We fit driverless trucks into hospital supply stores and drug works, one site at a time. We need a driverless pallet stacker that takes full pallets from the floor, carries them past people on foot and sets them on transfer stands. The stands are open underneath. Floor pallets stand in rows 100 mm apart and are entered from their 800 mm side.

Routes change when a store is rearranged, and we may not cut the floor for them. Nothing may drip on the floor or the packed goods. Floors are indoor concrete with joints. One person must be able to renew the truck's energy without a crane.

The maker is a plate and sheet-metal shop with general machine tools. At this volume no moulds, dies or casting patterns will be paid for.

| Need | Target or limit |
|---|---|
| Load | 1,000 kg, centred 600 mm from the forks' load stop |
| Pallet | Euro, 1,200 x 800 mm, entry 100 mm high |
| Fork height | up to 1,600 mm |
| Lifting speed, laden | 100 mm/s |
| Travel speed | 1.0 m/s |
| Slope | 2%, laden |
| Floor joints | steps of 5 mm |
| Length, width, height | 2,500 x 1,150 x 2,700 mm |
| Swing radius when turning on the spot | 2,100 mm |
| Mass, empty, ready to run | 1,600 kg |
| Duty | 20 pallets an hour for 8 hours |
| Safety | ISO 3691-4; stop functions to PL d |
| Volume | 40 a year |
| Works cost | €40,000 |

## Design

**What the pallet decides**

The 100 mm entry sets every height near the floor. The load decides the wheelbase. I put the drive wheel at y 150 and the load wheels at y 1,600, with the load's centre between them at y 1,375. The empty truck's centre is estimated 300 behind the drive wheel. The load wheels then carry (1,000 x 1,225 + 1,400 x 300) / 1,450 = 1,134 kg, or 5.6 kN a leg. The front carries 12.4 kN.

| Choice | Taken | Rejected, and why |
|---|---|---|
| Carrying the load | Legs under the forks | Counterweight: with the load about 870 ahead of its axle, a centre 700 behind and a margin of 1.4, the truck needs 1,740 kg. Legs beside the pallet: 120 wide, in gaps of 100 |
| Drive | One driven, steered wheel | Two differential wheels: they turn about their own axle, so the load wheels must swivel, and there is no height for that |
| Lift | Ball screw | Hydraulic cylinder: a burst hose or worn seal drips |
| Mast | Fixed | Telescopic: 2,700 is enough without it |
| Guidance | Laser head above the mast | Floor wire: needs cutting |
| Battery | Lead-acid | Lithium: lighter, but the mass limit allows lead and the cost aim favours it |

**Forks that nest over legs**

Each leg is a 120 x 50 x 10 box, 25 above the floor. The lowered fork's plate clears it by 7. At the bulkhead the leg sees 5.6 kN x 1,065 / 38,500 mm³ = 155 MPa, in S355. It also bends about 11 mm at the wheels, and a little more where the frame gives. When a fork meets a pallet at 100, its plate is 17 above the leg. Under full load the bending tips truck and forks by 11 / 1,450, or 0.4°, toward the fork tips. That is the price of a low leg. The load's centre sinks by 11 x 1,225 / 1,450 = 9, and by an estimated 7 more as frame, mast and forks give; the fork tips sink about 24. Forks that stopped at 1,600 would hold a full pallet too low, so they rise to 1,630, and the control program adds the sag measured under full load.

Each leg ends in a bogie with two 74 mm rollers, 100 apart. It rocks 4.5° each way, so one roller may stand 100 x sin 4.5° = 7.8 above the other.

A fork is an 8 mm folded channel with a bar inside each web. At the shanks it sees 4,905 N x 600 x 42.5 / 1.42 x 10⁶ mm⁴ = 88 MPa. A sensing mat stands 2 proud, so the lowered fork is 92 high.

**Hanging the load from a screw**

The forks' pull acts 790 behind the screw. Four rollers, in pairs 285 apart in height, each take 9.81 x 790 / 285 / 2 = 13.6 kN, against a static rating of 95 kN. Each upright sees 3.87 kNm / 140,000 mm³ = 28 MPa. Under a roller its flange sees 13.6 kN x 21.5 mm / (43 x 16² / 6) mm³ = 159 MPa, with the force spread at 45°.

The 40 x 10 screw hangs from two angular-contact bearings, so the load stretches it and can't buckle it. The carriage only rests on the nut's carrier, through a plate that rocks on crossed pads. If the forks land on something, the nut runs on down, with 55 of free drop, and a switch stops it. The gears run in grease in a closed case, and a cup catches drips at the screw's foot.

**What each axis needs and gets**

| Axis | Needs | Gets |
|---|---|---|
| Traction | 2,400 kg x 9.81 x (2% rolling + 2% slope) x 0.125 m = 118 Nm | 165 Nm rated: 6.2 Nm through 30:1, less losses |
| Steering | 0.5 x 12.4 kN x √(80²/8) mm = 175 Nm, as if the castors carried nothing | 200 Nm rated: 300 W through 300:1 |
| Lift | 1,135 kg x 9.81 = 11.1 kN | 16 kN rated, held to 13 kN in steady running by its cable |

At 3,000 rpm and 5:1 the screw turns at 600 rpm, which is 100 mm/s. The lift brake holds 16 Nm. The load drives back with 11.1 kN x 10 / 2π x 0.9 / 5 = 3.2 Nm.

The drive unit hangs from a 300 mm slewing bearing under a 20 mm deck. A lug and stop limit it to ±95°, which saves its leads. The wheel sits on a 1:10 cone, and two tapped holes take a puller when the tread is worn.

**A 400 kg battery and one person**

Twenty-four cells give 48 V and 240 Ah. The tray rolls out sideways on twelve cam followers, at about 400 x 9.81 x 2% = 78 N. The trolley that takes it, with rollers 408 high, has still to be drawn. A partition keeps its gas from the switchgear, and slots in the rear wall ventilate the bay. Each door lifts off two pegs.

**Stopping for people**

A safety scanner looks ahead in the direction of cabinet-first travel. A bumper band, side edges, two stop buttons and fork-tip sensors back it up. A bought safety controller opens the main contactor and the drives' torque inputs, and cuts the supply of both spring-applied brakes, which then grip. There is no field behind the forks, so the truck backs in at 0.3 m/s and each site must mark its load stations as hazard zones. Marks and two narrow tip beams can't keep someone from being crushed against a stand, so before release a second safety scanner must watch the fork side. Where it sees past a carried pallet has to be worked out, and it adds cost.

**Making forty a year**

| Pieces | Material | Process, and what it asks |
|---|---|---|
| Frame, mast, carriage | S355 | Laser or saw, then weld; most threads and fits are cut afterwards in jigs |
| Deck | S355 | Slewing bearing's seat milled before welding, so seams stay 55 away |
| Covers, nose, doors | DC01, 2 and 3 mm | Laser, fold, powder coat; screws into sheet need clinch nuts |
| Gear case, bowl, cover | Ductile iron bar | Milled or turned, as a casting needs a pattern |
| Spur gears | 16MnCr5 | Hobbed and case-hardened |
| Axle, ring gear | 42CrMo4 | Turned, the ring gear also hobbed; hardened, ground |
| Housings, spacers, hub | C45 | Turned |
| Bumper band | Polycarbonate | Cut flat, bent hot over a form |
| Fork tips, lead guide | PA12 | Printed, so no mould |

Motors, bevel set, ball screw, mast rollers, bearings, sensors and electronics are bought, apart from a small relay board for the brakes.

**Leads that move**

The drive unit's leads rise to a clamp near the steering axis, and their free length takes the twist. The carriage's leads run through a cable chain. The forks' leads lie in tubes inside the bends, away from the legs.

**Building and servicing it**

The frame is welded, painted and fitted with its bogies and castors. The drive unit is built on the bench, raised from below and bolted from above. The mast is built complete with carriage, head and screw, then lowered on, dowelled and held by eight M16 bolts. Wall, shelf, battery and covers follow. To change load rollers, the pivot's spring pins are punched through and the bogie is drawn out; its axles then come free in the same way.

**Check against the brief**

| Target | Verdict |
|---|---|
| 1,000 kg at 600 | Static strength met, against a yield of 355 MPa, in legs (155), forks (88) and mast (159). Fatigue isn't shown where the legs are welded to the bulkhead: each load swings them by 116 MPa, and their life must be worked out. Weld corners at the fork heels, at an estimated 140 MPa, leg bending, and stability with a raised load: to be tested |
| Euro pallet | Met: 92 high in 100 |
| Transfer stands | The legs fit where more than 510 x 75 is free underneath; the buyer must confirm it |
| 1,600 height, 100 mm/s | Speed met. Height not shown: 1,630 less an estimated 16 of sag leaves a full load's centre at 1,614, but the fork tips at 1,606; the sag is to be measured, and beyond 30 the stroke must grow |
| 1.0 m/s | Met cabinet first: 2,300 rpm / 30 x 0.785 m = 60 m/min; held to 0.3 forks first |
| 2% slope | Torque met; grip to be tested |
| 5 mm joints | Rocking met: 7.8 between rollers. Climbing a step from rest: missed, as the drive wheel needs up to 12.4 kN x 0.125 m x sin 16.3° = 435 Nm, and lifting two rollers takes 567 kg x 9.81 x tan 30.1° x 0.125 m = 403 Nm plus drag, and the drive peaks at 400. So the control program backs off 200 and takes the step at 0.3 m/s. That brings 0.5 x 2,400 kg x 0.3² = 108 J, where the two rollers need 567 kg x 9.81 x 5 mm = 28 J and the drive wheel at most 12.4 kN x 5 mm = 62 J; to be tested. It backs off forks first only while the second scanner's field is clear |
| Size | Met: 2,217 x 1,017 x 2,460 in 2,500 x 1,150 x 2,700 |
| Swing radius | Met: about 1,880 of 2,100, with the wheel at 90° |
| 1,600 kg | Met by estimate: 1,400; to be weighed |
| 8 hours | To be tested. 80% of 11.5 kWh at an estimated 0.96 kW gives 9.6 h, but 7.7 once the cells are worn to 80%, so they must be renewed sooner or charged in breaks. 20 pallets an hour can't be judged yet: of 180 s each, a full lift and descent take 31, and the buyer must give the routes' lengths |
| One-person battery change | To be tested with the trolley |
| No drips | To be tested |
| ISO 3691-4, PL d | Missed until the second scanner's place is worked out and it is fitted; then to be tested |
| No floor cutting | Met: the laser head needs nothing in the floor. New routes are set in the program; the head's view must be checked after each rearrangement |
| €40,000 | Not costed; the parts must be priced before release. Plate work, lead-acid cells, one traction drive and no tooling serve it |

Two things due before release aren't in the model yet: the second scanner and the battery's trolley.

Other weak spots:
- The bumper's spring hinges are handed and shaped to this nose, so they are a special order.
- The mast rollers have 1.3 of play in their channels. I set each 0.5 toward the flange that it bears on, and the welded mast must be straightened to a gauge.
- The bevel teeth see an estimated 1,440 MPa at peak torque, still to be tested.

design.py (build123d, millimetres) builds the pieces and their assembly, and ends with product, the parts list, where each made piece names the folder of its shop programs. Its other words: bodies: what moves as one, the first standing still; joins: how the copies of a body hold; joints: a tree, each at 0 in the pose drawn; stops: copies that meet at the end of a range; couples: gears, screws, belts and cables; rolls: how it runs on the floor; cables: drawn only; order: each copy with the way it comes from, and how far; show: about six seconds of the product at work; along: threaded on before the wire is fixed; carries: the load of its use; yearly: how many are made in a year; spec: the ratings, loads, sizes and flows of such a product; drives: what moves each axis; tools: tool points with their payload. Part 1 of 7:

FILE: design.py
"""Laser-guided stacker AGV: one steered drive wheel, forks over two support legs, a ball-screw lift.

x runs to the right, y from the face of the front cover toward the forks, z up from the floor.
"""
import math
from functools import cache

from build123d import *


RIGHT, BACK, UP = Vector(1, 0, 0), Vector(0, 1, 0), Vector(0, 0, 1)
LEFT, FRONT, DOWN = -RIGHT, -BACK, -UP
CUT = Mode.SUBTRACT
SIDES = (1, -1)

# ---------------------------------------------------------------- sizes

SKIN, WALL = 2, 3  # sheet of the covers, and of what carries them
SEAM = 0.2  # gap at a welded sheet corner
SLIP = 0.03  # a shaft under its hole
FLOAT = 0.08  # a pilot under its bored or milled seat
SEAT = 0.01  # a journal over its bearing's bore, and a seat under its bearing's outside
CONE_FIT, CUP_FIT = 0.03, 0.045  # the same for the tapered bearings, whose play is set after fitting
LEAD_IN = 0.5

# Frame
FRAME_HALF, FRAME_SIDE_T, FRAME_Y = 437, 12, (8, 620)
FRAME_INSIDE = FRAME_HALF - FRAME_SIDE_T
GROUND_CLEARANCE, DECK_Z, DECK_T = 25, 380, 20
DECK_UNDER = DECK_Z - DECK_T
SPOT_FACE = 1  # the slewing bearing's seat is milled so deep into the deck, before it is welded in
BULKHEAD_Y, BULKHEAD_T = 515, 20
CROSS_Y, CROSS_T, CROSS_RELIEF = 330, 15, (220, 12)
FLOOR_T, FLOOR_END = 15, 680
FLOOR_Z = GROUND_CLEARANCE + FLOOR_T
DECK_PORT, DECK_PORT_D = (235, 50), 44
LEG_X, LEG_W, LEG_H, LEG_WALL, LEG_R, LEG_END = 195, 120, 50, 10, 12, 1500
LEG_START = CROSS_Y + CROSS_T
RAIL_X, RAIL_L, RAIL_W, RAIL_H, RAIL_SPREAD = 260, 300, 12, 25, 119
TRACK_PITCH, TRACK_Z = 130, DECK_Z + 15  # the rollers under the battery
TRACK_D, TRACK_W, TRACK_M, TRACK_STUD_L, TRACK_THREAD_L, TRACK_NUT = 26, 12, 10, 23, 12, (16, 8.4)  # cam follower KR26, ISO 7063
GUIDE_T, GUIDE_H, GUIDE_X, GUIDE_PLAY = 5, 40, (220, 415), 1
BATTERY_STOP, TRAY_SCREW_SPREAD, TRAY_SCREW_Z, TRAY_WASHER_T = (140, 80), 50, 442, 1.6

# Load wheels and castors
BOGIE_Y, TANDEM, PIN_D, LINK_BUSH_D = 1600, 50, 20, 23
ROLL_PIN_D, ROLL_PIN_L = 5, 36
LOAD_D, LOAD_W = 74, 70
LINK_T, LINK_H, SHIM_T = 12, 38, 2
LINK_X = LOAD_W / 2 + SHIM_T
TONGUE_REACH, TONGUE_PLAY, ROCK = 115, 9.4, 4.5  # the bogie rocks by ROCK degrees, until its tongues meet the leg
CHEEK_REACH = 28
CASTOR_X, CASTOR_Y, CASTOR_D, CASTOR_TRAIL, CASTOR_H = 315, 150, 100, 35, 208
CASTOR_PLATE, CASTOR_BOLTS, CASTOR_POST, CASTOR_FOOT_T = 136, 108, 70, 12

# Drive unit, heights over the floor
STEER_Y, WHEEL_D, WHEEL_W, RIM_D = 150, 250, 80, 200
AXLE_Z = WHEEL_D / 2
DRIVE_M, MOTOR_TEETH, DRIVE_TEETH, BEVEL_RATIO = 1.5, 17, 85, 6
BEVEL_X = -DRIVE_M * (MOTOR_TEETH + DRIVE_TEETH) / 2
CASE_X, CASE_R, CASE_TOP = (-117, -44), 98, 256
BOSS_D, BOSS_END = 100, -8
CHAMBER_D, CHAMBER_FLOOR, SEAL_D, SEAL_W = 164, -57, 62, 7
INNER_BEARING_X, OUTER_BEARING_X, CROWN_SEAT_X, HUB_X = -36.5, -126, -62, (-6, 38)
AXLE_D, COLLAR_D, CROWN_R, COVER_T, COVER_SPIGOT = 35, 48, (56, 80), 8, 10
MESH_SHIM_T = 1  # chosen in steps of 0.05, under the crown wheel and under the bevel shaft's bearing, to set their mesh
PLUG_M, PLUG_L, PLUG_THREAD = 10, 8, 11  # screw plugs, to fill and drain the gear cases
LEVEL_Z, LEVEL_ANGLE, LEVEL_WAY, BREATHER_M, BREATHER_ANGLE = 280, 210, 32, 8, 202.5  # the oil stands at the lower edge of the level plug's hole
HUB_TAPER, HUB_DRAW = 10, 0.3  # the wheel's seat is a 1:10 cone, DIN 1448; its screw draws the hub so far up it
PULLER_M, PULLER_PCD, PULLER_THREAD = 12, 90, 20  # two tapped holes in the hub, by which a puller draws it off its cone
BEVEL_SEAT_Z, BEVEL_NECK_D, BEVEL_END_D, GEAR_HUB_D, SPACER_H = 214, 42, 20, 38, 14
BOWL_D, BOWL_TOP, BOWL_FLOOR, BOWL_SUMP = 296, 288, 267, 262
GEAR_ROOM_D, PINION_ROOM_D, BOWL_EYE_D = 136, 36, 48
DRIVE_GEAR_Z, DRIVE_GEAR_W = CASE_TOP + SPACER_H, 16
MOTOR_PINION_Z, MOTOR_PINION_W, MOTOR_SHAFT_D = 269, 18, 12
TABLE_T, TABLE_HUB_D, TABLE_TOP, MOTOR_PILOT_D, TABLE_RECESS = 15, 180, 334, 110, (190, 7)
TRACTION_D, TRACTION_TOP, BRAKE_H = 136, 560, 50
BRAKE_HUB_D, BRAKE_HUB_L, BRAKE_KEY, SENSOR_SHAFT_D, SENSOR_FLAT, SENSOR_HUB_D, SENSOR_HUB_L = 34, 30, (2, 27), 10, 4, 16, 20  # on both motors
STEER_M, STEER_TEETH, RING_TEETH, RING_T = 2.5, 23, 115, 24
STEER_X = STEER_M * (STEER_TEETH + RING_TEETH) / 2
RING_Z, RING_PCD = BOWL_TOP + TABLE_T, 208
SLEW_D, SLEW_RACE_D, SLEW_PILOT_D, SLEW_H = 300, 240, 250, 30
SLEW_TOP = DECK_UNDER + SPOT_FACE
STEER_PILOT_D, STEER_SHAFT_D, STEER_TOP = 70, 20, 680
STEER_RATIO, PLANET_CARRIER_D, PLANET_CARRIER_Z = 60, 50, (400, 420)  # the gearmotor's planetary gearbox
STEER_ROTOR_D, STEER_ROTOR_Z, STEER_SPINDLE_D, SUN_DEPTH = 40, (520, 600), 10, 14
STEER_RANGE, STEER_LUG_D, STEER_STOP_T = 95, 20, 10  # to the stops; the controller steers 90 each way
PINION_GUARD_X, PINION_GUARD_HALF, PINION_GUARD_Z = (152, 214), 40, 292

# Mast and head
MAST_Y, MAST_HALF, MAST_TOP = 535, 336, 2040
RACE_W, CHANNEL_W, CHANNEL_T = 109, 65, 16  # the next stock size over the 108.4 mast profile, so the rollers keep 0.8 of play at its worst tolerance
CHANNEL_DEPTH = RACE_W + 2 * CHANNEL_T
RACE_Y = MAST_Y + CHANNEL_DEPTH / 2
FOOT_W, FOOT_T, FOOT_Z, FOOT_DOWEL_Z, MAST_BOLT_X = 84, 20, (60, 380), 220, 388
TIE_HALF, TIE_H, TIE_T, TIE_Z = 300, 70, 12, (535, 1435)
GUSSET_T, GUSSET_Y, GUSSET_DROP = 10, 455, 35
SCALE_X, SWITCH_X, BAR, BAR_Z = -80, 189, 20, (390, 2035)
SCALE_BAR_T, SCALE_RAIL_T, SCALE_FOOT, SCALE_SCREW_PITCH = 15, 8, (12, 3), 225
SLIDER, SLIDER_Z, DRIVE_PIN_D, DRIVE_PIN_L, SLIDER_FLOAT = (28, 24, 26), 16, 6, 24, 6  # the read head, and how far the carriage may stray from its rail
TROUGH_X, TROUGH_W, TROUGH_DEPTH, TROUGH_Z = -171, 64, 25, (490, 1470)
CHAIN_W, CHAIN_DEPTH, CHAIN_PITCH, CHAIN_LINKS, CHAIN_Y = 56, 22, 30, 22, MAST_Y + 15
CHAIN_R = 63
DUCT_X, DUCT_W, DUCT_DEPTH, DUCT_Z = 304, 60, 20, (1520, 1975)
HEAD_T, HEAD_Y = 20, (370, 685)
HEAD_Z = MAST_TOP + HEAD_T
APRON_T, APRON_Z = 10, 1998
HEAD_HALF, HEAD_CHEEK_T, HEAD_TOP, ARM_Y, ARM_Z, COLUMN_Y = 257, 10, 2282, 405, 2185, 548
BEAM_H, BEAM_DEPTH, BEAM_Z, LUG_X, LUG_D = 80, 60, 2234, 203, 90
SHIELD_T, SHIELD_HALF, SHIELD_Z, PERCH_HALF, PERCH_Z = 6, 165, 2008, 92, 2226
SHIELD_Y = HEAD_Y[0] - APRON_T - SHIELD_T
SCANNER_Y, SCANNER_W, SCANNER_DEPTH, SCANNER_BASE_H, SCANNER_H, SCANNER_HEAD = 287, 174, 104, 39, 95, (48, 47)
SCANNER_PORT, SCANNER_PORT_D = (-45, 10), 20
AERIAL_X, EYE_X, HEAD_ROW_Y = -312, (314, -250), 420
CONDUIT_D, CONDUIT_Z, CONDUIT_CLIP_X, STRAP_W, STRAP_T = 14, 1985, (-38, 283), 12, 1
DUCT_PORT, RISER_PORT, HEAD_PORT_D = (290, 519), (215, 500), 32
MAST_LAMP_Y, MAST_LAMP_Z = 620, 1961

# Lift drive
SCREW_Y, SCREW_D, SCREW_LEAD, JOURNAL_D = 585, 40, 10, 30
LIFT_M, LIFT_PINION_TEETH, LIFT_GEAR_TEETH, LIFT_GEAR_W, GEARBOX_RATIO = 3, 32, 80, 25, 2
LIFT_CENTRES, LIFT_SKEW = LIFT_M * (LIFT_PINION_TEETH + LIFT_GEAR_TEETH) / 2, 28
GEARBOX_X = LIFT_CENTRES * math.sin(math.radians(LIFT_SKEW))
GEARBOX_Y = SCREW_Y - LIFT_CENTRES * math.cos(math.radians(LIFT_SKEW))
GEARBOX_Z, GEARBOX, HANGER_T, HANGER_POSTS, POST_D = 1908, 96, 20, (108, 106), 16
HANGER_Z = GEARBOX_Z - GEARBOX / 2
HANGER, HANGER_HEAD_Z = (HANGER_POSTS[0] + 26, HANGER_POSTS[1] + 26), 1986
POST_SEAT, POST_SINK, GEARBOX_PILOT_D = 6, 9, 50
LIFT_MOTOR_D, LIFT_MOTOR_X, BELL_D, LIFT_BRAKE_D, LIFT_BRAKE_END = 154, (-506, -199), 88, 100, 138
HOUSING_FLANGE_T, THRUST_D, THRUST_FLANGE_D, CAP_T = 12, 90, 130, 4
STEADY_D, STEADY_FLANGE_D = 66, 100
HOUSING_FOOT, THRUST_EYE_D, STEADY_EYE_D, PINION_BODY_D = MAST_TOP - 8, 52, 42, 32
HOUSING_TOP = HEAD_Z + HOUSING_FLANGE_T
LIFT_GEAR_Z = HOUSING_TOP + SPACER_H
PINION_SHAFT_Z, OUTPUT_TOP = 1930, 1980
CUP_D, CUP_BOSS_D, CUP_H, CUP_SEAT = 98, 66, 32, 8
LIFT_CASE_R, LIFT_CASE_WALL, LIFT_CASE_FLOOR, LIFT_CASE_TOP, LID_T = (136, 64), 10, 8, 2130, 4

# Carriage; its heights are over the floor with the forks right down
FORK_LOW, FORK_HIGH, FORK_POSED = 90, 1630, 140  # a full load sags, and must still reach 1600
STROKE, RAISED = FORK_HIGH - FORK_LOW, FORK_POSED - FORK_LOW
TOP_TRIP, OVERRUN = 3, 25  # above the highest working height: the top switch, and the buffers
SWITCH_CAM_X, SWITCH_CAM_L = 170, 40
FORK_W, FORK_H, FORK_T, FORK_BEND, FORK_TIP_H = 170, 68, 8, 12, 46  # for a Euro pallet, EN 13698-1
HEEL_Y, FORK_END, FORK_TAPER, TIP_REACH, TIP_DROP = 705, 1895, 150, 50, 3  # 1170 from the shanks; the steel reaches 65 under a Euro pallet's last cross board
FORK_WINDOW, FORK_WINDOW_Y, MAT_NOTCH = (100, 200), 1230, (112, 40)
FORK_BAR_H, FORK_BAR_L, LEAD_TUBE_D, LEAD_TUBE_L, LEAD_TUBE_Y = 45, 700, 10, 490, (0, 560)
BACK_T, BACK_HALF, BACK_TOP = 15, 312, 470
SHANK_T, SHANK_DEPTH, SHANK_TOP = 20, 70, 455
CARRIAGE_HALF, CARRIAGE_T, CARRIAGE_Y, CARRIAGE_Z = 265, 20, 565, (FORK_LOW - FORK_T, 455)
ROLLER_Z, ROLLER_D, ROLLER_W, STUB_D, STUB_L = (120, 405), 107.7, 31, 60, 14  # combined bearings
ROLLER_Y = RACE_Y - 0.5, RACE_Y + 0.5  # each is set toward the flange that it bears on, so that the play doesn't let the forks droop
ROLLER_X = MAST_HALF - CHANNEL_T - 6 - ROLLER_W / 2
FOLLOWER_D, FOLLOWER_W = 34, 20  # the side roller in each
FOLLOWER_X = MAST_HALF - CHANNEL_T - FOLLOWER_D / 2 - 0.1
BUFFER_D, BUFFER_H, LOW_BUFFER, HIGH_BUFFER = 30, 40, (90, 655), (190, 640)
NUT_PLATE_TOP = MAST_TOP - BUFFER_H - OVERRUN - STROKE
NUT_PLATE_T, SILL_T, SILL_Y, SILL_HALF, READ_PORT = 20, 15, 635, 125, (-100, 676)
GIMBAL_T, GIMBAL_HALF, GIMBAL_EYE_D, CARRIER_T = 15, (76, 46), 50, 20
REST_X, REST_D, REST_H, REST_STUD_D, REST_CROWN = 35, 16, 5, 8, 100
NUT_GUIDE_X, NUT_GUIDE_D, NUT_GUIDE_M, NUT_DROP = 62, 12, 10, 55
NUT_D, NUT_FLANGE_D, NUT_FLANGE_T, NUT_PCD = 63, 93, 14, 78  # DIN 69051, 40 x 10

# Skirt and bumper
SKIRT_HALF, SKIRT_Z, SKIRT_END, NOSE_RETURN = 440, (45, 400), 630, 31
NOSE_Y, NOSE_HALF, NOSE_TOP = -107, 101, 312
SLOT_Z, SLOT_HALF = (140, 190), 414
NOSE_EYE_X, NOSE_EYE_Z, NOSE_EYE, STATUS_Z, STATUS_EYE = 216, 275, (40, 50), 285, (56, 28)
SAFETY_HALF, SAFETY_Y, SAFETY_Z = 80, (-101, -9), (195, 300)
SCAN_Z, RIB_NOTCH_Y = 170, -40  # the scan plane, which the ribs leave free for 100 degrees each way
EDGE_Y, EDGE_Z, EDGE_H, EDGE_REACH = (36, 630), 76, 56, 50
BAND_Z, BAND_H, BAND_T, BAND_NOSE, BAND_END = 85, 100, 5, -272, -8
CROWN_RADIUS, CROWN_ANGLE, BAND_FLAT, CORNER_RADIUS = 2400, 8, 6, 190
BAND_HALF = (CROWN_RADIUS - CORNER_RADIUS) * math.sin(math.radians(CROWN_ANGLE)) + BAND_FLAT * math.cos(math.radians(CROWN_ANGLE)) + CORNER_RADIUS
STAY_ANGLE, STAY_X, STAY_Z = 7, 385, 108
STAY_ADJUST, STAY_NUT, STAY_EYE_THREAD, STAY_EYE_L, STAY_EYE_R = 8, (10, 5.2), 25, 34, 7  # each stay is set by STAY_ADJUST either way, behind the band
HINGE_X, HINGE_Y, HINGE_D, HINGE_Z, LEAF_T = 453, -6, 22, (45, 205), 4
CLAMP_W, NOSE_SCREW_Y = 46, 20
EDGE_PORT, PORT_D = (NOSE_SCREW_Y, 92), 12
ROPE_SWITCH_Y, ROPE_SWITCH, ROPE_ROD_L = 60, (60, 28, 50), 16

# Cabinet
COVER_HALF, COVER_END, COVER_Z, KNEE_Z, KINK_Z, WAIST_Z = 420, 166, 405, 905, 1040, 1156
FACE_Y, FACE_HALF, CABINET_HALF = 57, 355, 435
CORNER_Y = FACE_Y + CABINET_HALF - FACE_HALF
CONSOLE_TOP, BROW_Z, HOOD_Z, JOINT = 1385, 1475, (1604, 1628), 2
WALL_Y = MAST_Y - TIE_T - WALL
CABINET_END = WALL_Y + WALL
SHELF_Z, SHELF_Y, SHELF_RIM = 1236, 140, 60
SHELF_TOP = SHELF_Z + WALL
POST_X, POST_Y, POST_FLANGE = COVER_HALF - SKIN, (135, 215), 128
DOOR_X, DOOR_Y, DOOR_W, DOOR_TOP, LATCH_Z, LATCH = 438, 342.5, 345, 1200, 950, (64, 26)
DOOR_RAIL, DOOR_RAIL_X, DOOR_RAIL_Y = 25, 432, (220, 512)
MAGNET_D, MAGNET_T, DOOR_LIFT = 6, 3, 14  # the magnets of the doors, and the room to lift them
LEAD_Z, LEAD_ROOM, LEAD_SLIT, LEAD_GUIDE_Y = (1090, 1108), 11, 9, (162, 220)  # where the battery's leads pass the post
LEAD_X = POST_X + WALL + LEAD_ROOM / 2
PARTITION_Y, PARTITION_Z, PARTITION_FLANGE, PARTITION_SCREW_Y = 217.5, 720, 30, 200
BAY_VENT, BAY_VENT_PITCH, BAY_VENT_Z, OUTER_VENT_X, HOOD_VENT_Z = (30, 100), 36, (1070, 1180), 365, 1550
MAST_GUARD_END, MAST_GUARD_Z, MAST_GUARD_W = 605, (402, 1614), 40
POCKET_HALF, POCKET_Z, POCKET_BACK = 173, (1100, 1203), 122
POCKET_SINK = 12  # its floor lies below the edge of the cover, which keeps the pendant in
WINDOW_X, WINDOW_Z, WINDOW = 242, 954, (128, 80)
PANEL_X, PANEL_Z, PANEL = 58, 1289, (582, 116)
DISPLAY_X, DISPLAY, KEY_X, START_X, PANEL_HOLE = 8, (328, 82), 209, 255, 22.3
LAMP_Z, LAMP, STOP_Z, STOP_PLATE = 1306, (62, 122), 1198, (76, 72)
LOCK_Z, HANDLE_Z, HANDLE_SPAN, NAME_PLATE = 1367, 1426, 116, (312, 128)
LOCK_M, HOOD_TONGUE_T = 8, 8
BLANK_X, BLANK_D, HOOD_GUIDE_Y, HOOD_GUIDE_Z = -300, 32, 330, 1455
COIL_D, COIL_PITCH = 16, 8  # the pendant's cord
PENDANT_PLUG = (-120, 1182)
PLUG_Z, PLUG_BACK, HORN_Z = 1018, 72, 700

# Battery, 48 V 240 Ah: four rows of six IEC 60254-2 cells
CELL, CELLS_IN_ROW, ROWS, POLE_X = (198, 47, 600), 6, 4, 65
TRAY_T, TRAY_END_T, TRAY_FRONT, TRAY_H = 4, 10, 222, 606
TRAY_HALF, TRAY_DEPTH = ROWS * CELL[0] / 2 + 0.5, CELLS_IN_ROW * CELL[1] + 1 + 2 * TRAY_T
TRAY_Y, TRAY_Z = TRAY_FRONT + TRAY_DEPTH / 2, TRACK_Z + TRACK_D // 2 + TRAY_T
PEG_X, PEG_SPREAD, PEG_D, PEG_H, EAR_END = 426, 90, 10, 6, 436  # the doors stand on the tray's ears, over these pegs

# Electrics on the shelf
SLOT_ROW, FRONT_ROW, BACK_ROW = 180, 285, 430
SHELF_SLOTS, SLOT_W = ((-265, 180), (15, 310), (300, 100)), 40  # middle and length of the slots for cables, which lie in front of the battery's bay
DRIVE_LEADS, CLIP, CLIP_Z = {"motor": (0, 16), "brake": (-15, 5), "encoder": (16, 6), "speed": (-24, 6)}, (88, 24, 20), 1035  # x and diameter of each in the cable clamp
CONTROLLER_X, CONTROLLER = {"lift": 320, "traction": 130, "steering": -60}, (160, 150, 70)
CONVERTER_X, CONVERTER = -270, (140, 150, 55)
COMPUTER_X, COMPUTER = -255, (220, 130, 90)
RADIO_X, RADIO = -385, (80, 110, 35)
SAFETY_UNIT_X, SAFETY_UNIT = -75, (124, 130, 60)
CONTACTOR_X, CONTACTOR = 235, (70, 100, 95)
FUSE_X, FUSE = 325, (44, 130, 45)
BOARD_X, BOARD, BOARD_HOLES, BOARD_T, STANDOFF_H = 75, (160, 100), (148, 88), 1.6, 10
SOCKET_D, SOCKET_H = 14, 8
SOCKETS = {  # on top of each unit
    CONTROLLER: {"+ in": (62, -42), "- in": (62, -22), "+ out": (-62, -42), "- out": (-62, -22), "CAN in": (-62, 2), "CAN out": (62, 2), "motor": (22, 2), "encoder": (-16, 2), "brake": (3, -22),
                 "key in": (-42, -46), "key out": (42, -46), "safe in": (-42, -14), "safe out": (42, -14)},
    CONVERTER: {"+ in": (50, -42), "- in": (50, -22), "key": (25, -42), "board": (0, -42), "computer": (-30, -42), "controllers": (50, -2)},
    COMPUTER: {"supply": (-45, 10), "radio": (95, 5), "status": (95, -15), "CAN": (95, 30), "head": (60, 10), "lamp": (-80, 10), "scanner": (-20, 10), "carriage": (15, 10), "terminal": (95, -35),
               **{k: (70 - 24 * k, -35) for k in range(7)}},
    RADIO: {"data": (-15, 10), "aerial": (15, 20)},
    SAFETY_UNIT: {name: (20 * k - 50, y) for y, row in (
        (-36, ("left stop", "left bumper", "left edge", "right edge", "right bumper", "right stop")), (-12, ("pendant", "scanner", "speed", "angle", None, "start")),
        (12, ("status", None, None, None, "key", "relays")), (36, ("carriage", None, "top", None, "safe", "contactor"))) for k, name in enumerate(row) if name},
    CONTACTOR: {"in": (5, -18), "out": (5, 18), "coil": (-22, -18)},
    FUSE: {"in": (0, -30), "out": (0, 20), "converter": (12, -5)},
}
TERMINAL_PITCH, TERMINAL_ROW = 32, 42
TERMINALS = {name: ((k - 1.5) * TERMINAL_PITCH, side * TERMINAL_ROW) for side, names in (
    (1, ("supply", "traction brake", "traction driver", "lift driver")),
    (-1, ("relays", "left lamp", "right lamp", "lift brake"))) for k, name in enumerate(names)}

BEARINGS = {"6204": (20, 47, 14), "6205": (25, 52, 15), "7206": (30, 62, 16), "30206": (30, 62, 17.25), "30208": (40, 80, 19.75), "double row": (25, 52, 37)}
KEYS = {12: (4, 2.5, 1.8), 20: (6, 3.5, 2.8), 25: (8, 4, 3.3), 30: (8, 4, 3.3), 35: (10, 5, 3.3), 38: (10, 5, 3.3)}  # DIN 6885: width, depth in the shaft, in the hub
PITCH = {3: 0.5, 4: 0.7, 5: 0.8, 6: 1, 8: 1.25, 10: 1.5, 12: 1.75, 16: 2}
CLEARANCE = {3: 3.4, 4: 4.5, 5: 5.5, 6: 6.6, 8: 9, 10: 11, 12: 13.5, 16: 17.5}
CLINCH = {3: (4.2, 6.3, 1.5), 4: (5.4, 7.9, 2), 5: (6.4, 8.7, 2), 6: (8.7, 11, 4)}  # self-clinching nuts: hole, body, height
DOWEL_D, DOWEL_L = 8, 20
DIAMOND_D, DIAMOND_LAND, DIAMOND_WAIST = 7.96, 1.6, 6.5  # the head of a diamond pin, which takes up 0.1 each way between two holes
DIAMOND_SHANK_D, DIAMOND_FIT = 6, 0.02  # r6, in a reamed hole
CAP, BUTTON = "ISO4762", "ISO7380"
HEADS = {  # diameter, height, key
    CAP: {3: (5.5, 3, 2.5), 4: (7, 4, 3), 5: (8.5, 5, 4), 6: (10, 6, 5), 8: (13, 8, 6), 10: (16, 10, 8), 12: (18, 12, 10), 16: (24, 16, 14)},
    BUTTON: {3: (5.7, 1.65, 2), 4: (7.6, 2.2, 2.5), 5: (9.5, 2.75, 3), 6: (10.5, 3.3, 4), 8: (14, 4.4, 5), 10: (17.5, 5.5, 6)},
}


# ---------------------------------------------------------------- features


def at(x, y, z, way=UP):
    """A place whose z points along way, with its x level."""
    way = Vector(way).normalized()
    return Plane((x, y, z), RIGHT if abs(way.X) < 1e-6 else UP.cross(way), way).location


def both(x, y, z, way=UP):
    """A place on the right, and its twin on the left."""
    return [at(s * x, y, z, (s * way.X, way.Y, way.Z)) for s in SIDES]


def ring(d, count, z, start=0, way=UP):
    angles = [math.radians(start + 360 * k / count) for k in range(count)]
    return [at(d / 2 * math.cos(a), d / 2 * math.sin(a), z, way) for a in angles]


def corners(w, h, z, way=UP):
    return [at(u * w / 2, v * h / 2, z, way) for u in SIDES for v in SIDES]


def tight_seat(size):
    return BEARINGS[size][1] - (CUP_FIT if size.startswith("302") else SEAT)


def outline(*points):
    """A sketch through (u, v) or (u, v, corner radius)."""
    with BuildSketch() as sketch:
        Polygon(*[p[:2] for p in points], align=None)
        for u, v, radius in (p for p in points if len(p) == 3):
            fillet(sketch.vertices().sort_by_distance((u, v, 0))[0], radius)
    return sketch.sketch


def symmetric(*points):
    """The same, from its right half."""
    return outline(*points, *[(-p[0], *p[1:]) for p in points[::-1]])


def pad(sketch, amount, on=Plane.XY, mode=Mode.ADD):
    plane = on if isinstance(on, Plane) else Plane(on)
    extrude(plane * sketch, amount, dir=plane.z_dir, mode=mode)


def rounded(w, h, radius):
    with BuildSketch() as sketch:
        RectangleRounded(w, h, radius)
    return sketch.sketch


def block(xs, ys, zs, mode=Mode.ADD):
    with Locations((sum(xs) / 2, sum(ys) / 2, sum(zs) / 2)):
        Box(*(abs(b - a) for a, b in (xs, ys, zs)), mode=mode)


def span(middle, size):
    return middle - size / 2, middle + size / 2


def rod(d, z0, z1, places=(Pos(),), mode=Mode.ADD):
    with Locations(*[p * Pos(0, 0, (z0 + z1) / 2) for p in places]):
        Cylinder(d / 2, abs(z1 - z0), mode=mode)


def bore(places, d, depth):
    rod(d, -depth, 0, places, CUT)


def window(places, w, h, depth, radius=3):
    opening = rounded(w, h, radius).face()
    add([Solid.extrude(place * opening, Plane(place).z_dir * -depth) for place in places], mode=CUT)


def turned(*profile, on=Pos(), mode=Mode.ADD):
    """Revolves a closed profile of (diameter, z) or (diameter, z, chamfer) about z."""
    points, flat = [], [Vector(p[0] / 2, p[1]) for p in profile]
    for k, p in enumerate(profile):
        neighbours = flat[k - 1], flat[(k + 1) % len(flat)]
        points += [flat[k] + (n - flat[k]).normalized() * p[2] for n in neighbours] if len(p) == 3 else [flat[k]]
    axis = Plane(on)
    revolve(on * Plane.XZ.location * outline(*[(p.X, p.Y) for p in points]), Axis(axis.origin, axis.z_dir), mode=mode)


def sleeve(inside, outside, z0, z1, edge=0.3):
    turned((inside, z0, edge), (outside, z0, edge), (outside, z1, edge), (inside, z1, edge))


def blind_thread(places, m, depth, drilled=None):
    """A tapped hole, with its drill running three pitches on, or as deep as drilled."""
    core, floor = m - PITCH[m], -(drilled or depth + 3 * PITCH[m])
    for place in places:
        turned((0, 0), (m, 0), (m, -depth), (core, -depth), (core, floor), (0, floor - 0.3 * core), on=place, mode=CUT)


def blind_reamed(places, d, depth):
    """A dowel's hole, reamed 1.5 deeper than the dowel goes."""
    floor = -depth - 1.5
    for place in places:
        turned((0, 0), (d, 0), (d, floor), (d - 0.2, floor), (d - 0.2, floor - 0.5), (0, floor - 0.5 - 0.3 * (d - 0.2)), on=place, mode=CUT)


def keyed_bore(d, z0, z1, twin=False):
    """A reamed bore with its keyway toward +x, and with twin a second one opposite."""
    turned((0, z0), (d + 2 * LEAD_IN, z0), (d, z0 + LEAD_IN), (d, z1 - LEAD_IN), (d + 2 * LEAD_IN, z1), (0, z1), mode=CUT)
    reach = d / 2 + KEYS[d][2]
    block((-reach if twin else 0, reach), span(0, KEYS[d][0]), (z0, z1), CUT)


def key(d, z0, z1, mode=Mode.ADD, side=1):
    """A round-ended key on the +x or -x side of a shaft, or its seat."""
    width, sunk, proud = KEYS[d]
    with BuildSketch() as sketch:
        SlotOverall(z1 - z0, width, rotation=90)
    pad(sketch.sketch, sunk + proud - 0.3, at(side * (d / 2 - sunk), 0, (z0 + z1) / 2, RIGHT * side), mode)


def backlash(module):
    return 0.06 * module


def teeth(module, count):
    """A spur gear's outline, 20 degree involute, with a tooth on +x."""
    pitch = module * count / 2
    base, tip, root = pitch * math.cos(math.radians(20)), pitch + module, pitch - 1.25 * module
    involute = lambda r: math.tan(a := math.acos(min(base / r, 1))) - a
    half = lambda r: (math.pi * module - 2 * backlash(module)) / (4 * pitch) + involute(pitch) - involute(r)
    foot = max(base, root + 0.4 * module)
    flank = [(r, half(r)) for r in (foot, (foot + tip) / 2, tip)]
    toe = (root, min(half(foot) + 0.2 * module / root, 0.95 * math.pi / count))
    edges = []
    for k in range(count):
        point = lambda p, side, k=k: (p[0] * math.cos(a := 2 * math.pi * k / count + side * p[1]), p[0] * math.sin(a))
        edges += [
            Edge.make_line(point(toe, -1), point(flank[0], -1)),
            Edge.make_three_point_arc(*[point(p, -1) for p in flank]),
            Edge.make_three_point_arc(*[point(flank[2], side) for side in (-1, 0, 1)]),
            Edge.make_three_point_arc(*[point(p, 1) for p in flank[::-1]]),
            Edge.make_line(point(flank[0], 1), point(toe, 1)),
            Edge.make_line(point(toe, 1), point(toe, -1, k + 1)),
        ]
    return Face(Wire(edges))


def shared_edge(a, b):
    """The numbers of the two edges along which the facets a and b meet, or None."""
    for i, (p, q) in enumerate(zip(a, a[1:] + a[:1])):
        way = (q - p).normalized()
        for j, (u, v) in enumerate(zip(b, b[1:] + b[:1])):
            low, high = sorted((w - p).dot(way) for w in (u, v))
            if all((w - p).cross(way).length < 1e-4 for w in (u, v)) and min(high, (q - p).length) - max(low, 0) > 1:
                return i, j


def facet_normal(facet):
    return sum((p.cross(q) for p, q in zip(facet, facet[1:] + facet[:1])), Vector()).normalized()


def set_back(facet, amounts):
    """The facet with each edge moved inward by its amount."""
    normal, moved = facet_normal(facet), []
    for k, p in enumerate(facet):
        u, v = (p - facet[k - 1]).normalized(), (facet[(k + 1) % len(facet)] - p).normalized()
        moved.append(p + (v * amounts[k - 1] - u * amounts[k]) / u.cross(v).dot(normal))
    return moved


def folded(facets, t, inward, radius=None, against=()):
    """Sheet metal behind flat facets. Each facet is bent from the first earlier one that it meets; its other
    meetings, and those with the facets of another piece (against), are corner seams. The metal lies inward of the first facet."""
    radius = radius or t
    facets = [[Vector(p) for p in facet] for facet in (*facets, *against)]
    own = len(facets) - len(against)
    if facet_normal(facets[0]).dot(inward) < 0:
        facets[0].reverse()
    amounts, bends = [[0] * len(facet) for facet in facets], []
    edge = lambda facet, k: (facet[(k + 1) % len(facet)] - facet[k]).normalized()
    for n, facet in enumerate(facets):
        for order, m in enumerate([m for m in range(min(n, own)) if shared_edge(facets[m], facet)]):
            i, j = shared_edge(facets[m], facet)
            if order == 0 and edge(facets[m], i).dot(edge(facet, j)) > 0:
                facet.reverse()
                i, j = shared_edge(facets[m], facet)
            normal = facet_normal(facets[m])
            half = math.tan(math.radians(normal.get_angle(facet_normal(facet))) / 2)
            convex = facet_normal(facet).cross(edge(facet, j)).dot(normal) > 0
            if order == 0 and n < own:
                bends.append((m, i, n, j, convex))
            amounts[m][i] = amounts[n][j] = (radius + t * convex) * half if order == 0 and n < own else t * half + SEAM / (2 if n < own else 8)
    flats = [set_back(facet, amount) for facet, amount in zip(facets[:own], amounts)]
    solids = [Solid.extrude(Face(Wire.make_polygon(flat)), facet_normal(flat) * t) for flat in flats]
    for m, i, n, j, convex in bends:
        way, first, second = edge(flats[m], i), facet_normal(flats[m]), facet_normal(flats[n])
        ends = [sorted((facet[k % len(facet)] - flats[m][i]).dot(way) for k in (e, e + 1)) for facet, e in ((flats[m], i), (flats[n], j))]
        start, end = (flats[m][i] + way * s for s in (max(ends[0][0], ends[1][0]), min(ends[0][1], ends[1][1])))
        turn = Axis(start + first * (radius + t if convex else -radius), first.cross(second))
        solids.append(Solid.revolve(Face(Wire.make_polygon([start, end, end + first * t, start + first * t])), first.get_angle(second), turn))
    add(solids[0].fuse(*solids[1:]) if bends else solids[0])


def upright(x, *points):
    """A facet square to x, from (y, z)."""
    return [(x, y, z) for y, z in points]


def facet(xs, ys, zs):
    """A rectangular facet; one of the three is a single value."""
    if not isinstance(xs, tuple):
        return [(xs, ys[0], zs[0]), (xs, ys[1], zs[0]), (xs, ys[1], zs[1]), (xs, ys[0], zs[1])]
    if not isinstance(ys, tuple):
        return [(xs[0], ys, zs[0]), (xs[1], ys, zs[0]), (xs[1], ys, zs[1]), (xs[0], ys, zs[1])]
    return [(xs[0], ys[0], zs), (xs[1], ys[0], zs), (xs[1], ys[1], zs), (xs[0], ys[1], zs)]


def mirrored(points):
    return [(-x, y, z) for x, y, z in points]


def across(*points):
    """A facet that is symmetric about x = 0, from its right half."""
    return [*points, *mirrored(points[::-1])]


@cache
def make_screw(kind, m, length):
    head, high, hexagon = HEADS[kind][m]
    top = [(head, high, m / 10)] if kind == CAP else [(head, 0.15 * high), (0.9 * head, 0.4 * high), (0.45 * head, high)]
    with BuildPart() as screw:
        turned((0, -length), (m, -length, min(0.12 * m, 0.6)), (m, 0), (head, 0), *top, (0, high))
        with BuildSketch(Plane.XY.offset(high)):
            RegularPolygon(hexagon / 2, 6, major_radius=False)
        extrude(amount=-0.55 * high, mode=CUT)
    return screw.part


class Screws:
    """Like screws at several places (z out of the work, the origin under the head); grip is what they clamp."""

    def __init__(self, name, kind, m, length, grip, places):
        self.name, self.kind, self.m, self.length, self.grip, self.places = name, kind, m, length, grip, list(places)

    def moved(self, *places):
        return Screws(self.name, self.kind, self.m, self.length, self.grip, places)

    def on(self, *frames):
        return self.moved(*(f * p for f in frames for p in self.places))

    def seen_from(self, frame):
        return self.on(frame.inverse())

    def mouths(self):
        return [p * Pos(0, 0, -self.grip) for p in self.places]

    def depth(self):
        return math.ceil(self.length - self.grip + 1.5 * PITCH[self.m])

    def clear(self):
        bore(self.places, CLEARANCE[self.m], self.grip)

    def sink(self, d, depth):
        rod(d, 0, depth, self.places, CUT)

    def tap(self, through=None):
        if through:
            bore(self.mouths(), self.m, through)
        else:
            blind_thread(self.mouths(), self.m, self.depth())

    def clinch(self, sheet=SKIN):
        bore(self.mouths(), CLINCH[self.m][0], sheet)

    def threads(self, through=None):
        return [thread(p, self.m, through or self.depth()) for p in self.mouths()]

    def copies(self):
        return [p * make_screw(self.kind, self.m, self.length) for p in self.places]


def thread(place, d, length, pitch=None, male=False):
    return {"male": male, "d": d, "pitch": pitch or PITCH[d], "from": place.position, "to": (place * Pos(0, 0, -length)).position}


# ---------------------------------------------------------------- places and screws

FLIP = Rot(180, 0, 0)
HANDED = Rot(0, 0, 0), Rot(0, 0, 180)

# Running gear
LEGS = [Pos(s * LEG_X, LEG_START, GROUND_CLEARANCE + LEG_H / 2) for s in SIDES]
BOGIES = [at(s * LEG_X, BOGIE_Y, LOAD_D / 2, RIGHT) for s in SIDES]
LOAD_AXES = [b * Pos(s * TANDEM, 0, 0) for b in BOGIES for s in SIDES]
LOAD_BEARINGS = [a * Pos(0, 0, z) for a in LOAD_AXES for z in (LOAD_W / 2 - BEARINGS["6204"][2], -LOAD_W / 2)]
AXLE_PINS = [at(s * TANDEM, 0, LINK_T / 2, BACK) for s in SIDES]  # the spring pins, in a link and in a cheek
CHEEK_PIN = at(0, 0, LEG_WALL / 2, BACK)
LINKS = [b * Pos(0, 0, z) for b in BOGIES for z in (-LINK_X - LINK_T, LINK_X)]
CHEEKS = [b * Pos(0, 0, z) for b in BOGIES for z in (LEG_W / 2 - LEG_WALL, -LEG_W / 2)]
CASTORS = [Pos(s * CASTOR_X, CASTOR_Y, 0) for s in SIDES]
CASTOR_AXLE = at(0, CASTOR_TRAIL, CASTOR_D / 2, RIGHT)
CASTOR_SCREWS = Screws("Castor screw", CAP, 10, 20, 8, corners(CASTOR_BOLTS, CASTOR_BOLTS, CASTOR_H - 8, DOWN))
RAILS = [Pos(s * RAIL_X, TRAY_Y + row * RAIL_SPREAD, DECK_Z) * turn for row, turn in zip(SIDES, HANDED) for s in SIDES]
RAIL_SCREWS = Screws("Rail screw", CAP, 6, 30, DECK_T, [at(x, 0, -DECK_T, DOWN) for x in (-100, 30, 100)])
TRACK_SEATS = [at(k * TRACK_PITCH, RAIL_W / 2, TRACK_Z - DECK_Z, BACK) for k in (-1, 0, 1)]
TRACK_ROLLERS = [rail * p for rail in RAILS for p in TRACK_SEATS]
GUIDE_Y = [TRAY_Y + s * (TRAY_DEPTH / 2 + GUIDE_PLAY + GUIDE_T / 2) for s in SIDES]

# Drive unit, in its own frame on the floor under the steering axis
DRIVE = Pos(0, STEER_Y, 0)
AXLE = at(0, 0, AXLE_Z, RIGHT)
BEVEL = Pos(BEVEL_X, 0, 0)
STEER_AXIS = DRIVE * Pos(STEER_X, 0, 0)
AXLE_END, TAPER_START, TAPER_D = HUB_X[1] - 2, HUB_X[0] - 1, 38
BEVEL_TOP = BEVEL_SEAT_Z + BEARINGS["double row"][2]
CROWN_KEY, HUB_KEY, BEVEL_KEY = (-105, -65), (-2, 34), (BEVEL_TOP + 1, BEVEL_TOP + 33)
COVER_SCREWS = Screws("Case screw", CAP, 6, 20, COVER_T, ring(CASE_R + CHAMBER_D / 2, 8, CASE_X[0] - COVER_T, 22.5, DOWN))
CASE_PLUGS = ring(130, 2, CASE_X[0] - COVER_T, 90, DOWN)
LEVEL_PLUG = Rot(0, 0, LEVEL_ANGLE) * at(BOWL_D / 2, 0, LEVEL_Z, RIGHT)
BREATHER, BREATHER_WAY = Rot(0, 0, BREATHER_ANGLE) * at(BOWL_D / 2, 0, BOWL_TOP + TABLE_T / 2, RIGHT), (BOWL_D - TABLE_RECESS[0]) / 2 + 3
CASE_DOWEL = BEVEL * Pos(0, 84, CASE_TOP)
BOWL_BOLTS = Screws("Bowl bolt", BUTTON, 10, 25, 7.5, [BEVEL * p for p in corners(34, 104, CASE_TOP + 7.5)])
TABLE_SCREWS = Screws("Turntable screw", CAP, 8, 45, BOWL_TOP - CASE_TOP, [p for k, p in enumerate(ring(260, 6, CASE_TOP, way=DOWN)) if k != 3])
TABLE_DOWELS, RING_DOWEL = [Rot(0, 0, s * 90) * Pos(130, 0, BOWL_TOP) for s in SIDES], Rot(0, 0, 22.5) * Pos(RING_PCD / 2, 0, RING_Z)
RING_TOP, STEER_STOP_TOP = RING_Z + RING_T + SLEW_H, DECK_Z + STEER_STOP_T
RING_BOLTS = Screws("Ring bolt", CAP, 10, 65, RING_TOP - RING_Z, ring(RING_PCD, 8, RING_TOP, 90)[1:])
LUG_BOLT = Screws("Lug bolt", CAP, 10, 100, STEER_STOP_TOP - RING_Z, [Pos(0, RING_PCD / 2, STEER_STOP_TOP)])  # the eighth of the ring's bolts, through the steering's lug
SLEW_BOLTS = Screws("Slewing bolt", CAP, 12, 45, DECK_Z - SLEW_TOP, ring(278, 8, DECK_Z, 22.5))
FITTED_SLEW_BOLTS = SLEW_BOLTS.moved(*SLEW_BOLTS.places[:4], *(p * Pos(0, 0, STEER_STOP_T) for p in SLEW_BOLTS.places[4:]))  # the front four also hold the steering's stop
TRACTION_SCREWS = Screws("Traction screw", CAP, 8, 25, 12, ring(156, 4, TABLE_TOP + 12, 45))
BRAKE_SCREWS = Screws("Traction brake screw", CAP, 6, 60, BRAKE_H, ring(104, 3, TRACTION_TOP + BRAKE_H, 90))
TACHO_SCREWS = Screws("Traction encoder screw", CAP, 4, 10, 3, ring(72, 2, TRACTION_TOP + BRAKE_H + 3))
STEER_SCREWS = Screws("Steering screw", CAP, 6, 20, 10, ring(90, 4, DECK_Z + 10, 45))
TRACTION_BRAKE_HUB, TRACTION_ENCODER_HUB = Pos(0, 0, TRACTION_TOP + 3), Pos(0, 0, TRACTION_TOP + BRAKE_H + 1)
WASHER_T, HUB_WASHER_T = 3, 8
HUB_SCREW = Screws("Hub screw", CAP, 16, 35, HUB_X[1] + HUB_WASHER_T - AXLE_END, [Pos(0, 0, HUB_X[1] + HUB_WASHER_T)])  # grade 10.9, tightened to 190 Nm
GEAR_SCREW = Screws("Drive gear screw", BUTTON, 6, 16, WASHER_T + 0.5, [Pos(0, 0, DRIVE_GEAR_Z + DRIVE_GEAR_W + WASHER_T)])
MOTOR_PINION_SCREW = Screws("Motor pinion screw", BUTTON, 5, 12, 2.5, [at(0, 0, MOTOR_PINION_Z - 2, DOWN)])
STEER_PINION_Z = RING_Z + 1
STEER_PINION_SCREW = Screws("Steering pinion screw", BUTTON, 6, 16, WASHER_T + 0.5, [at(0, 0, STEER_PINION_Z - WASHER_T, DOWN)])
PINION_GUARD_SCREWS = Screws("Pinion guard screw", BUTTON, 6, 12, SKIN, [at(190, s * (PINION_GUARD_HALF + 14), DECK_UNDER - SKIN, DOWN) for s in SIDES])

# Mast and lift drive
SCREW_AXIS = Pos(0, SCREW_Y, 0) * Rot(0, 0, LIFT_SKEW - 90)
SCREW_SEAT = Pos(0, SCREW_Y, 0)
GEARBOX_SEAT = Pos(GEARBOX_X, GEARBOX_Y, 0)
PINION_AXIS = GEARBOX_SEAT * Rot(0, 0, LIFT_SKEW + 90 + 180 / LIFT_PINION_TEETH)
LIFT_AXIS = at(GEARBOX_X, GEARBOX_Y, GEARBOX_Z, RIGHT)
LIFT_GEAR_TOP = LIFT_GEAR_Z + LIFT_GEAR_W
STEADY_Z = HOUSING_TOP - BEARINGS["6205"][2]
OUTPUT_KEY, PINION_KEY = (PINION_SHAFT_Z + 4, PINION_SHAFT_Z + 44), (LIFT_GEAR_Z + 1, LIFT_GEAR_Z + 23)
MAST_BOLTS = Screws("Mast bolt", CAP, 16, 40, FOOT_T, [p for z in (95, 165, 275, 345) for p in both(MAST_BOLT_X, MAST_Y + FOOT_T, z, BACK)])  # grade 10.9
MAST_DOWELS, MAST_DOWEL_D = both(MAST_BOLT_X, MAST_Y + FOOT_T, FOOT_DOWEL_Z, BACK), 12
HEAD_BOLTS = Screws("Head bolt", CAP, 10, 25, GUSSET_T, [p for y in (485, 580) for p in both(MAST_HALF + GUSSET_T, y, MAST_TOP + HEAD_T / 2 - 1, RIGHT)])
GUSSET_BOLTS = Screws("Gusset bolt", CAP, 10, 25, GUSSET_T, [p for s in SIDES for p in both(MAST_HALF + GUSSET_T, RACE_Y + s * 35, MAST_TOP - 20, RIGHT)])
HEAD_DOWELS = both(MAST_HALF - CHANNEL_T / 2, RACE_Y, MAST_TOP)
THRUST_SCREWS = Screws("Thrust screw", CAP, 8, 30, HOUSING_FLANGE_T + CAP_T, ring(110, 4, HOUSING_TOP + CAP_T, 45))
STEADY_SCREWS = Screws("Steady screw", CAP, 6, 25, HOUSING_FLANGE_T, ring(84, 4, HOUSING_TOP))
CUP_SCREWS = Screws("Cup screw", CAP, 6, 20, CUP_SEAT, ring(82, 4, FLOOR_Z + CUP_SEAT, 45))
POST_TOP_SCREWS = Screws("Post top screw", CAP, 8, 80, HEAD_Z - POST_SINK - HANGER_HEAD_Z - POST_SEAT, corners(*HANGER_POSTS, HEAD_Z - POST_SINK))
POST_FOOT_SCREWS = Screws("Post foot screw", CAP, 8, 35, HANGER_T - POST_SEAT, corners(*HANGER_POSTS, HANGER_Z - HANGER_T, DOWN))
GEARBOX_SCREWS = Screws("Gearbox screw", CAP, 8, 30, HANGER_T, corners(68, 68, HANGER_Z - HANGER_T, DOWN))
LIFT_PINION_SCREW = Screws("Lift pinion screw", BUTTON, 8, 20, WASHER_T + 0.5, [Pos(0, 0, LIFT_GEAR_TOP + WASHER_T)])
BELL_SCREWS = Screws("Bell screw", CAP, 8, 25, 12, ring(118, 4, LIFT_MOTOR_X[1] + 12, 45))
LIFT_BRAKE_SCREWS = Screws("Lift brake screw", CAP, 6, 90, 80, ring(54, 3, GEARBOX / 2 + 80, 90))
LIFT_ENCODER_SCREWS = Screws("Lift encoder screw", CAP, 4, 12, 4, ring(84, 2, LIFT_BRAKE_END + 4))
LIFT_BRAKE_HUB, LIFT_ENCODER_HUB = Pos(0, 0, GEARBOX / 2 + 20), Pos(0, 0, LIFT_BRAKE_END + 1)
LIFT_CASE_SCREWS = Screws("Lift case screw", CAP, 6, 20, LIFT_CASE_FLOOR, [Rot(0, 0, 90 - LIFT_SKEW) * p for p in ring(200, 4, HEAD_Z + LIFT_CASE_FLOOR, 45)])
LID_SCREWS = Screws("Lid screw", BUTTON, 4, 12, LID_T, [Pos(x, 0, LIFT_CASE_TOP + LID_T) * Rot(0, 0, angle) * Pos(r - LIFT_CASE_WALL / 2, 0, 0)
                                                         for x, r, angles in zip((0, LIFT_CENTRES), LIFT_CASE_R, ((64, 110, 157, -157, -110, -64), (-62, 0, 62))) for angle in angles])
LID_PLUG = Pos(-80, 0, LIFT_CASE_TOP + LID_T)
BEAM_Y, DRIVER_D = ARM_Y + 8 + BEAM_DEPTH / 2, 13

SHIELD_SCREWS = Screws("Shield screw", BUTTON, 8, 16, SHIELD_T, [p for x in (45, 135) for p in both(x, SHIELD_Y, 2024, FRONT)])
CONDUIT_RISE = CONDUIT_D / 2 + STRAP_T + 0.2
CONDUIT_CLIPS = [Pos(x, HEAD_Y[0] - APRON_T - CONDUIT_RISE, CONDUIT_Z) for x in CONDUIT_CLIP_X]
CONDUIT_CLIP_SCREW = Screws("Conduit clip screw", BUTTON, 4, 8, STRAP_T, [at(0, CONDUIT_RISE - STRAP_T, (APRON_Z + SHIELD_Z) / 2 - CONDUIT_Z, FRONT)])
CABLE_EYES = [Pos(x, HEAD_ROW_Y, HEAD_Z) * Rot(0, 0, angle) for x, angle in zip(EYE_X, (0, 90))]
SCANNER = Pos(0, SCANNER_Y, PERCH_Z)
SCANNER_SCREWS = Screws("Scanner screw", CAP, 6, 16, SHIELD_T, corners(146, 72, -SHIELD_T, DOWN))
MAST_PLUGS, MAST_PLUG = [Pos(x, HEAD_ROW_Y, HEAD_Z) for x in (186, 272)], (36, 60, 76)
JUNCTION_BOX, JUNCTION = Pos(229, HEAD_ROW_Y, HEAD_Z), (44, 64, 84)
BOX_SCREWS = Screws("Box screw", CAP, 5, 30, HEAD_T, [at(0, s * 18, -HEAD_T, DOWN) for s in SIDES])
MAST_LAMPS = both(MAST_HALF, MAST_LAMP_Y, MAST_LAMP_Z, RIGHT)
MAST_LAMP_SCREWS = Screws("Mast lamp screw", BUTTON, 4, 10, 4, [Pos(s * 39, 0, 4) for s in SIDES])
DUCTS = [Pos(s * DUCT_X, MAST_Y - DUCT_DEPTH / 2, DUCT_Z[0]) for s in SIDES]
DUCT_SCREWS = Screws("Duct screw", BUTTON, 4, 8, SKIN, [at(0, DUCT_DEPTH / 2 - SKIN, z, FRONT) for z in (60, 330)])
END_SWITCHES = [at(SWITCH_X, MAST_Y + BAR, NUT_PLATE_TOP + z, BACK) for z in (2 - NUT_PLATE_T, BAR + STROKE + TOP_TRIP)]  # where the nut plate's lower edge and its cam's upper edge arrive
END_SWITCH_SCREWS = Screws("End switch screw", BUTTON, 4, 12, 4, [Pos(0, s * 11, 4) for s in SIDES])
HEAD_PORTS = [*both(*DUCT_PORT, HEAD_Z), Pos(*RISER_PORT, HEAD_Z)]
CHAIN_SEAT = Pos(TROUGH_X, CHAIN_Y, MAST_TOP)
CHAIN_SCREWS = Screws("Chain screw", CAP, 5, 12, 4, both(CHAIN_W / 2 + 9, 0, -4, DOWN))
BUFFERS = [*both(*LOW_BUFFER, FLOOR_Z), *both(*HIGH_BUFFER, MAST_TOP, DOWN)]

# Carriage, with the forks right down
CARRIAGE = Pos(0, 0, RAISED)
ROLLERS = [p for y, z in zip(ROLLER_Y, ROLLER_Z) for p in both(ROLLER_X, y, z, RIGHT)]
FOLLOWER_SEAT = at(0, 0, FOLLOWER_X - ROLLER_X, RIGHT)
NUT_PLATE = Pos(0, SCREW_Y, NUT_PLATE_TOP - NUT_PLATE_T)
GIMBAL = NUT_PLATE * Pos(0, 0, -REST_H - GIMBAL_T)
NUT = GIMBAL * Pos(0, 0, -REST_H - CARRIER_T)
UPPER_RESTS, LOWER_RESTS = [at(s * REST_X, s * REST_X, 0, DOWN) for s in SIDES], [at(s * REST_X, -s * REST_X, CARRIER_T) for s in SIDES]
NUT_GUIDES, NUT_GUIDE_L = both(NUT_GUIDE_X, 0, 0, DOWN), 2 * REST_H + GIMBAL_T + CARRIER_T + NUT_DROP
NUT_SWITCH_SEAT, NUT_SWITCH = NUT_PLATE * Pos(92, 10, 0) * FLIP, (26, 56, 18)
NUT_SCREWS = Screws("Nut screw", CAP, 8, 30, NUT_FLANGE_T, [Rot(0, 0, a + b) * at(NUT_PCD / 2, 0, -NUT_FLANGE_T, DOWN) for a in (0, 180) for b in (-30, 0, 30)])
CARRIAGE_BOX = NUT_PLATE * Pos(-112, 37, 0) * FLIP
CHAIN_END = Pos(TROUGH_X, CHAIN_Y + 2 * CHAIN_R, NUT_PLATE.position.Z)
CHAIN_END_SCREWS = CHAIN_SCREWS.on(CHAIN_END)
SCALE_RAIL = Pos(SCALE_X, MAST_Y + SCALE_BAR_T, 0)
SCALE_SCREWS = Screws("Scale screw", BUTTON, 4, 12, 5, [at(0, 5, BAR_Z[0] + 20 + k * SCALE_SCREW_PITCH, BACK) for k in range(8)])
READ_HEAD = SCALE_RAIL * Pos(0, 0, NUT_PLATE_TOP + SLIDER_Z)
HEAD_DRIVER = READ_HEAD * Pos(0, SLIDER[1] + DRIVE_PIN_L / 2, -SLIDER_Z)
READ_HEAD_SCREWS = Screws("Read head screw", CAP, 4, 10, SKIN, [Pos(0, y, SKIN) for y in (18, 32)])
FORKS = [Pos(s * LEG_X, HEEL_Y, FORK_LOW) for s in SIDES]
FORK_L = FORK_END - HEEL_Y
TIP_SCREWS = Screws("Tip screw", BUTTON, 6, 20, FORK_T, both(FORK_W / 2, FORK_L - 22, -33, RIGHT))
TIP_INSERTS, INSERT_D, INSERT_L = [p * Pos(0, 0, -0.2) for p in TIP_SCREWS.mouths()], 7, 12
TIP_RECESS = 8  # the lens lies 6 behind the fork's tip
TIP_SENSOR = at(0, FORK_L + TIP_REACH - TIP_RECESS, -24, BACK)
MAT_SEAT = Pos(0, FORK_WINDOW_Y - HEEL_Y, -FORK_T)
FORK_BARS = [Pos(x, 0, -FORK_H) for x in (FORK_W / 2 - 2 * FORK_T, FORK_T - FORK_W / 2)]
TUBE_OUT = (FORK_BEND - LEAD_TUBE_D / 2) / math.sqrt(2)  # it lies in the bend of the fork's inner web
TUBE_X, TUBE_Z = FORK_W / 2 - FORK_T - FORK_BEND + TUBE_OUT, TUBE_OUT - FORK_T - FORK_BEND
LEAD_TUBES = [fork * at(-s * TUBE_X, y, TUBE_Z, BACK) for s, fork in zip(SIDES, FORKS) for y in LEAD_TUBE_Y]

# Skirt and bumper
NOSE_WAY = Vector(-NOSE_Y, NOSE_HALF - SKIRT_HALF, 0)


def nose_y(x):
    return NOSE_Y * (SKIRT_HALF - x) / (SKIRT_HALF - NOSE_HALF)


def on_nose(x, z):
    return both(x, nose_y(x), z, NOSE_WAY)
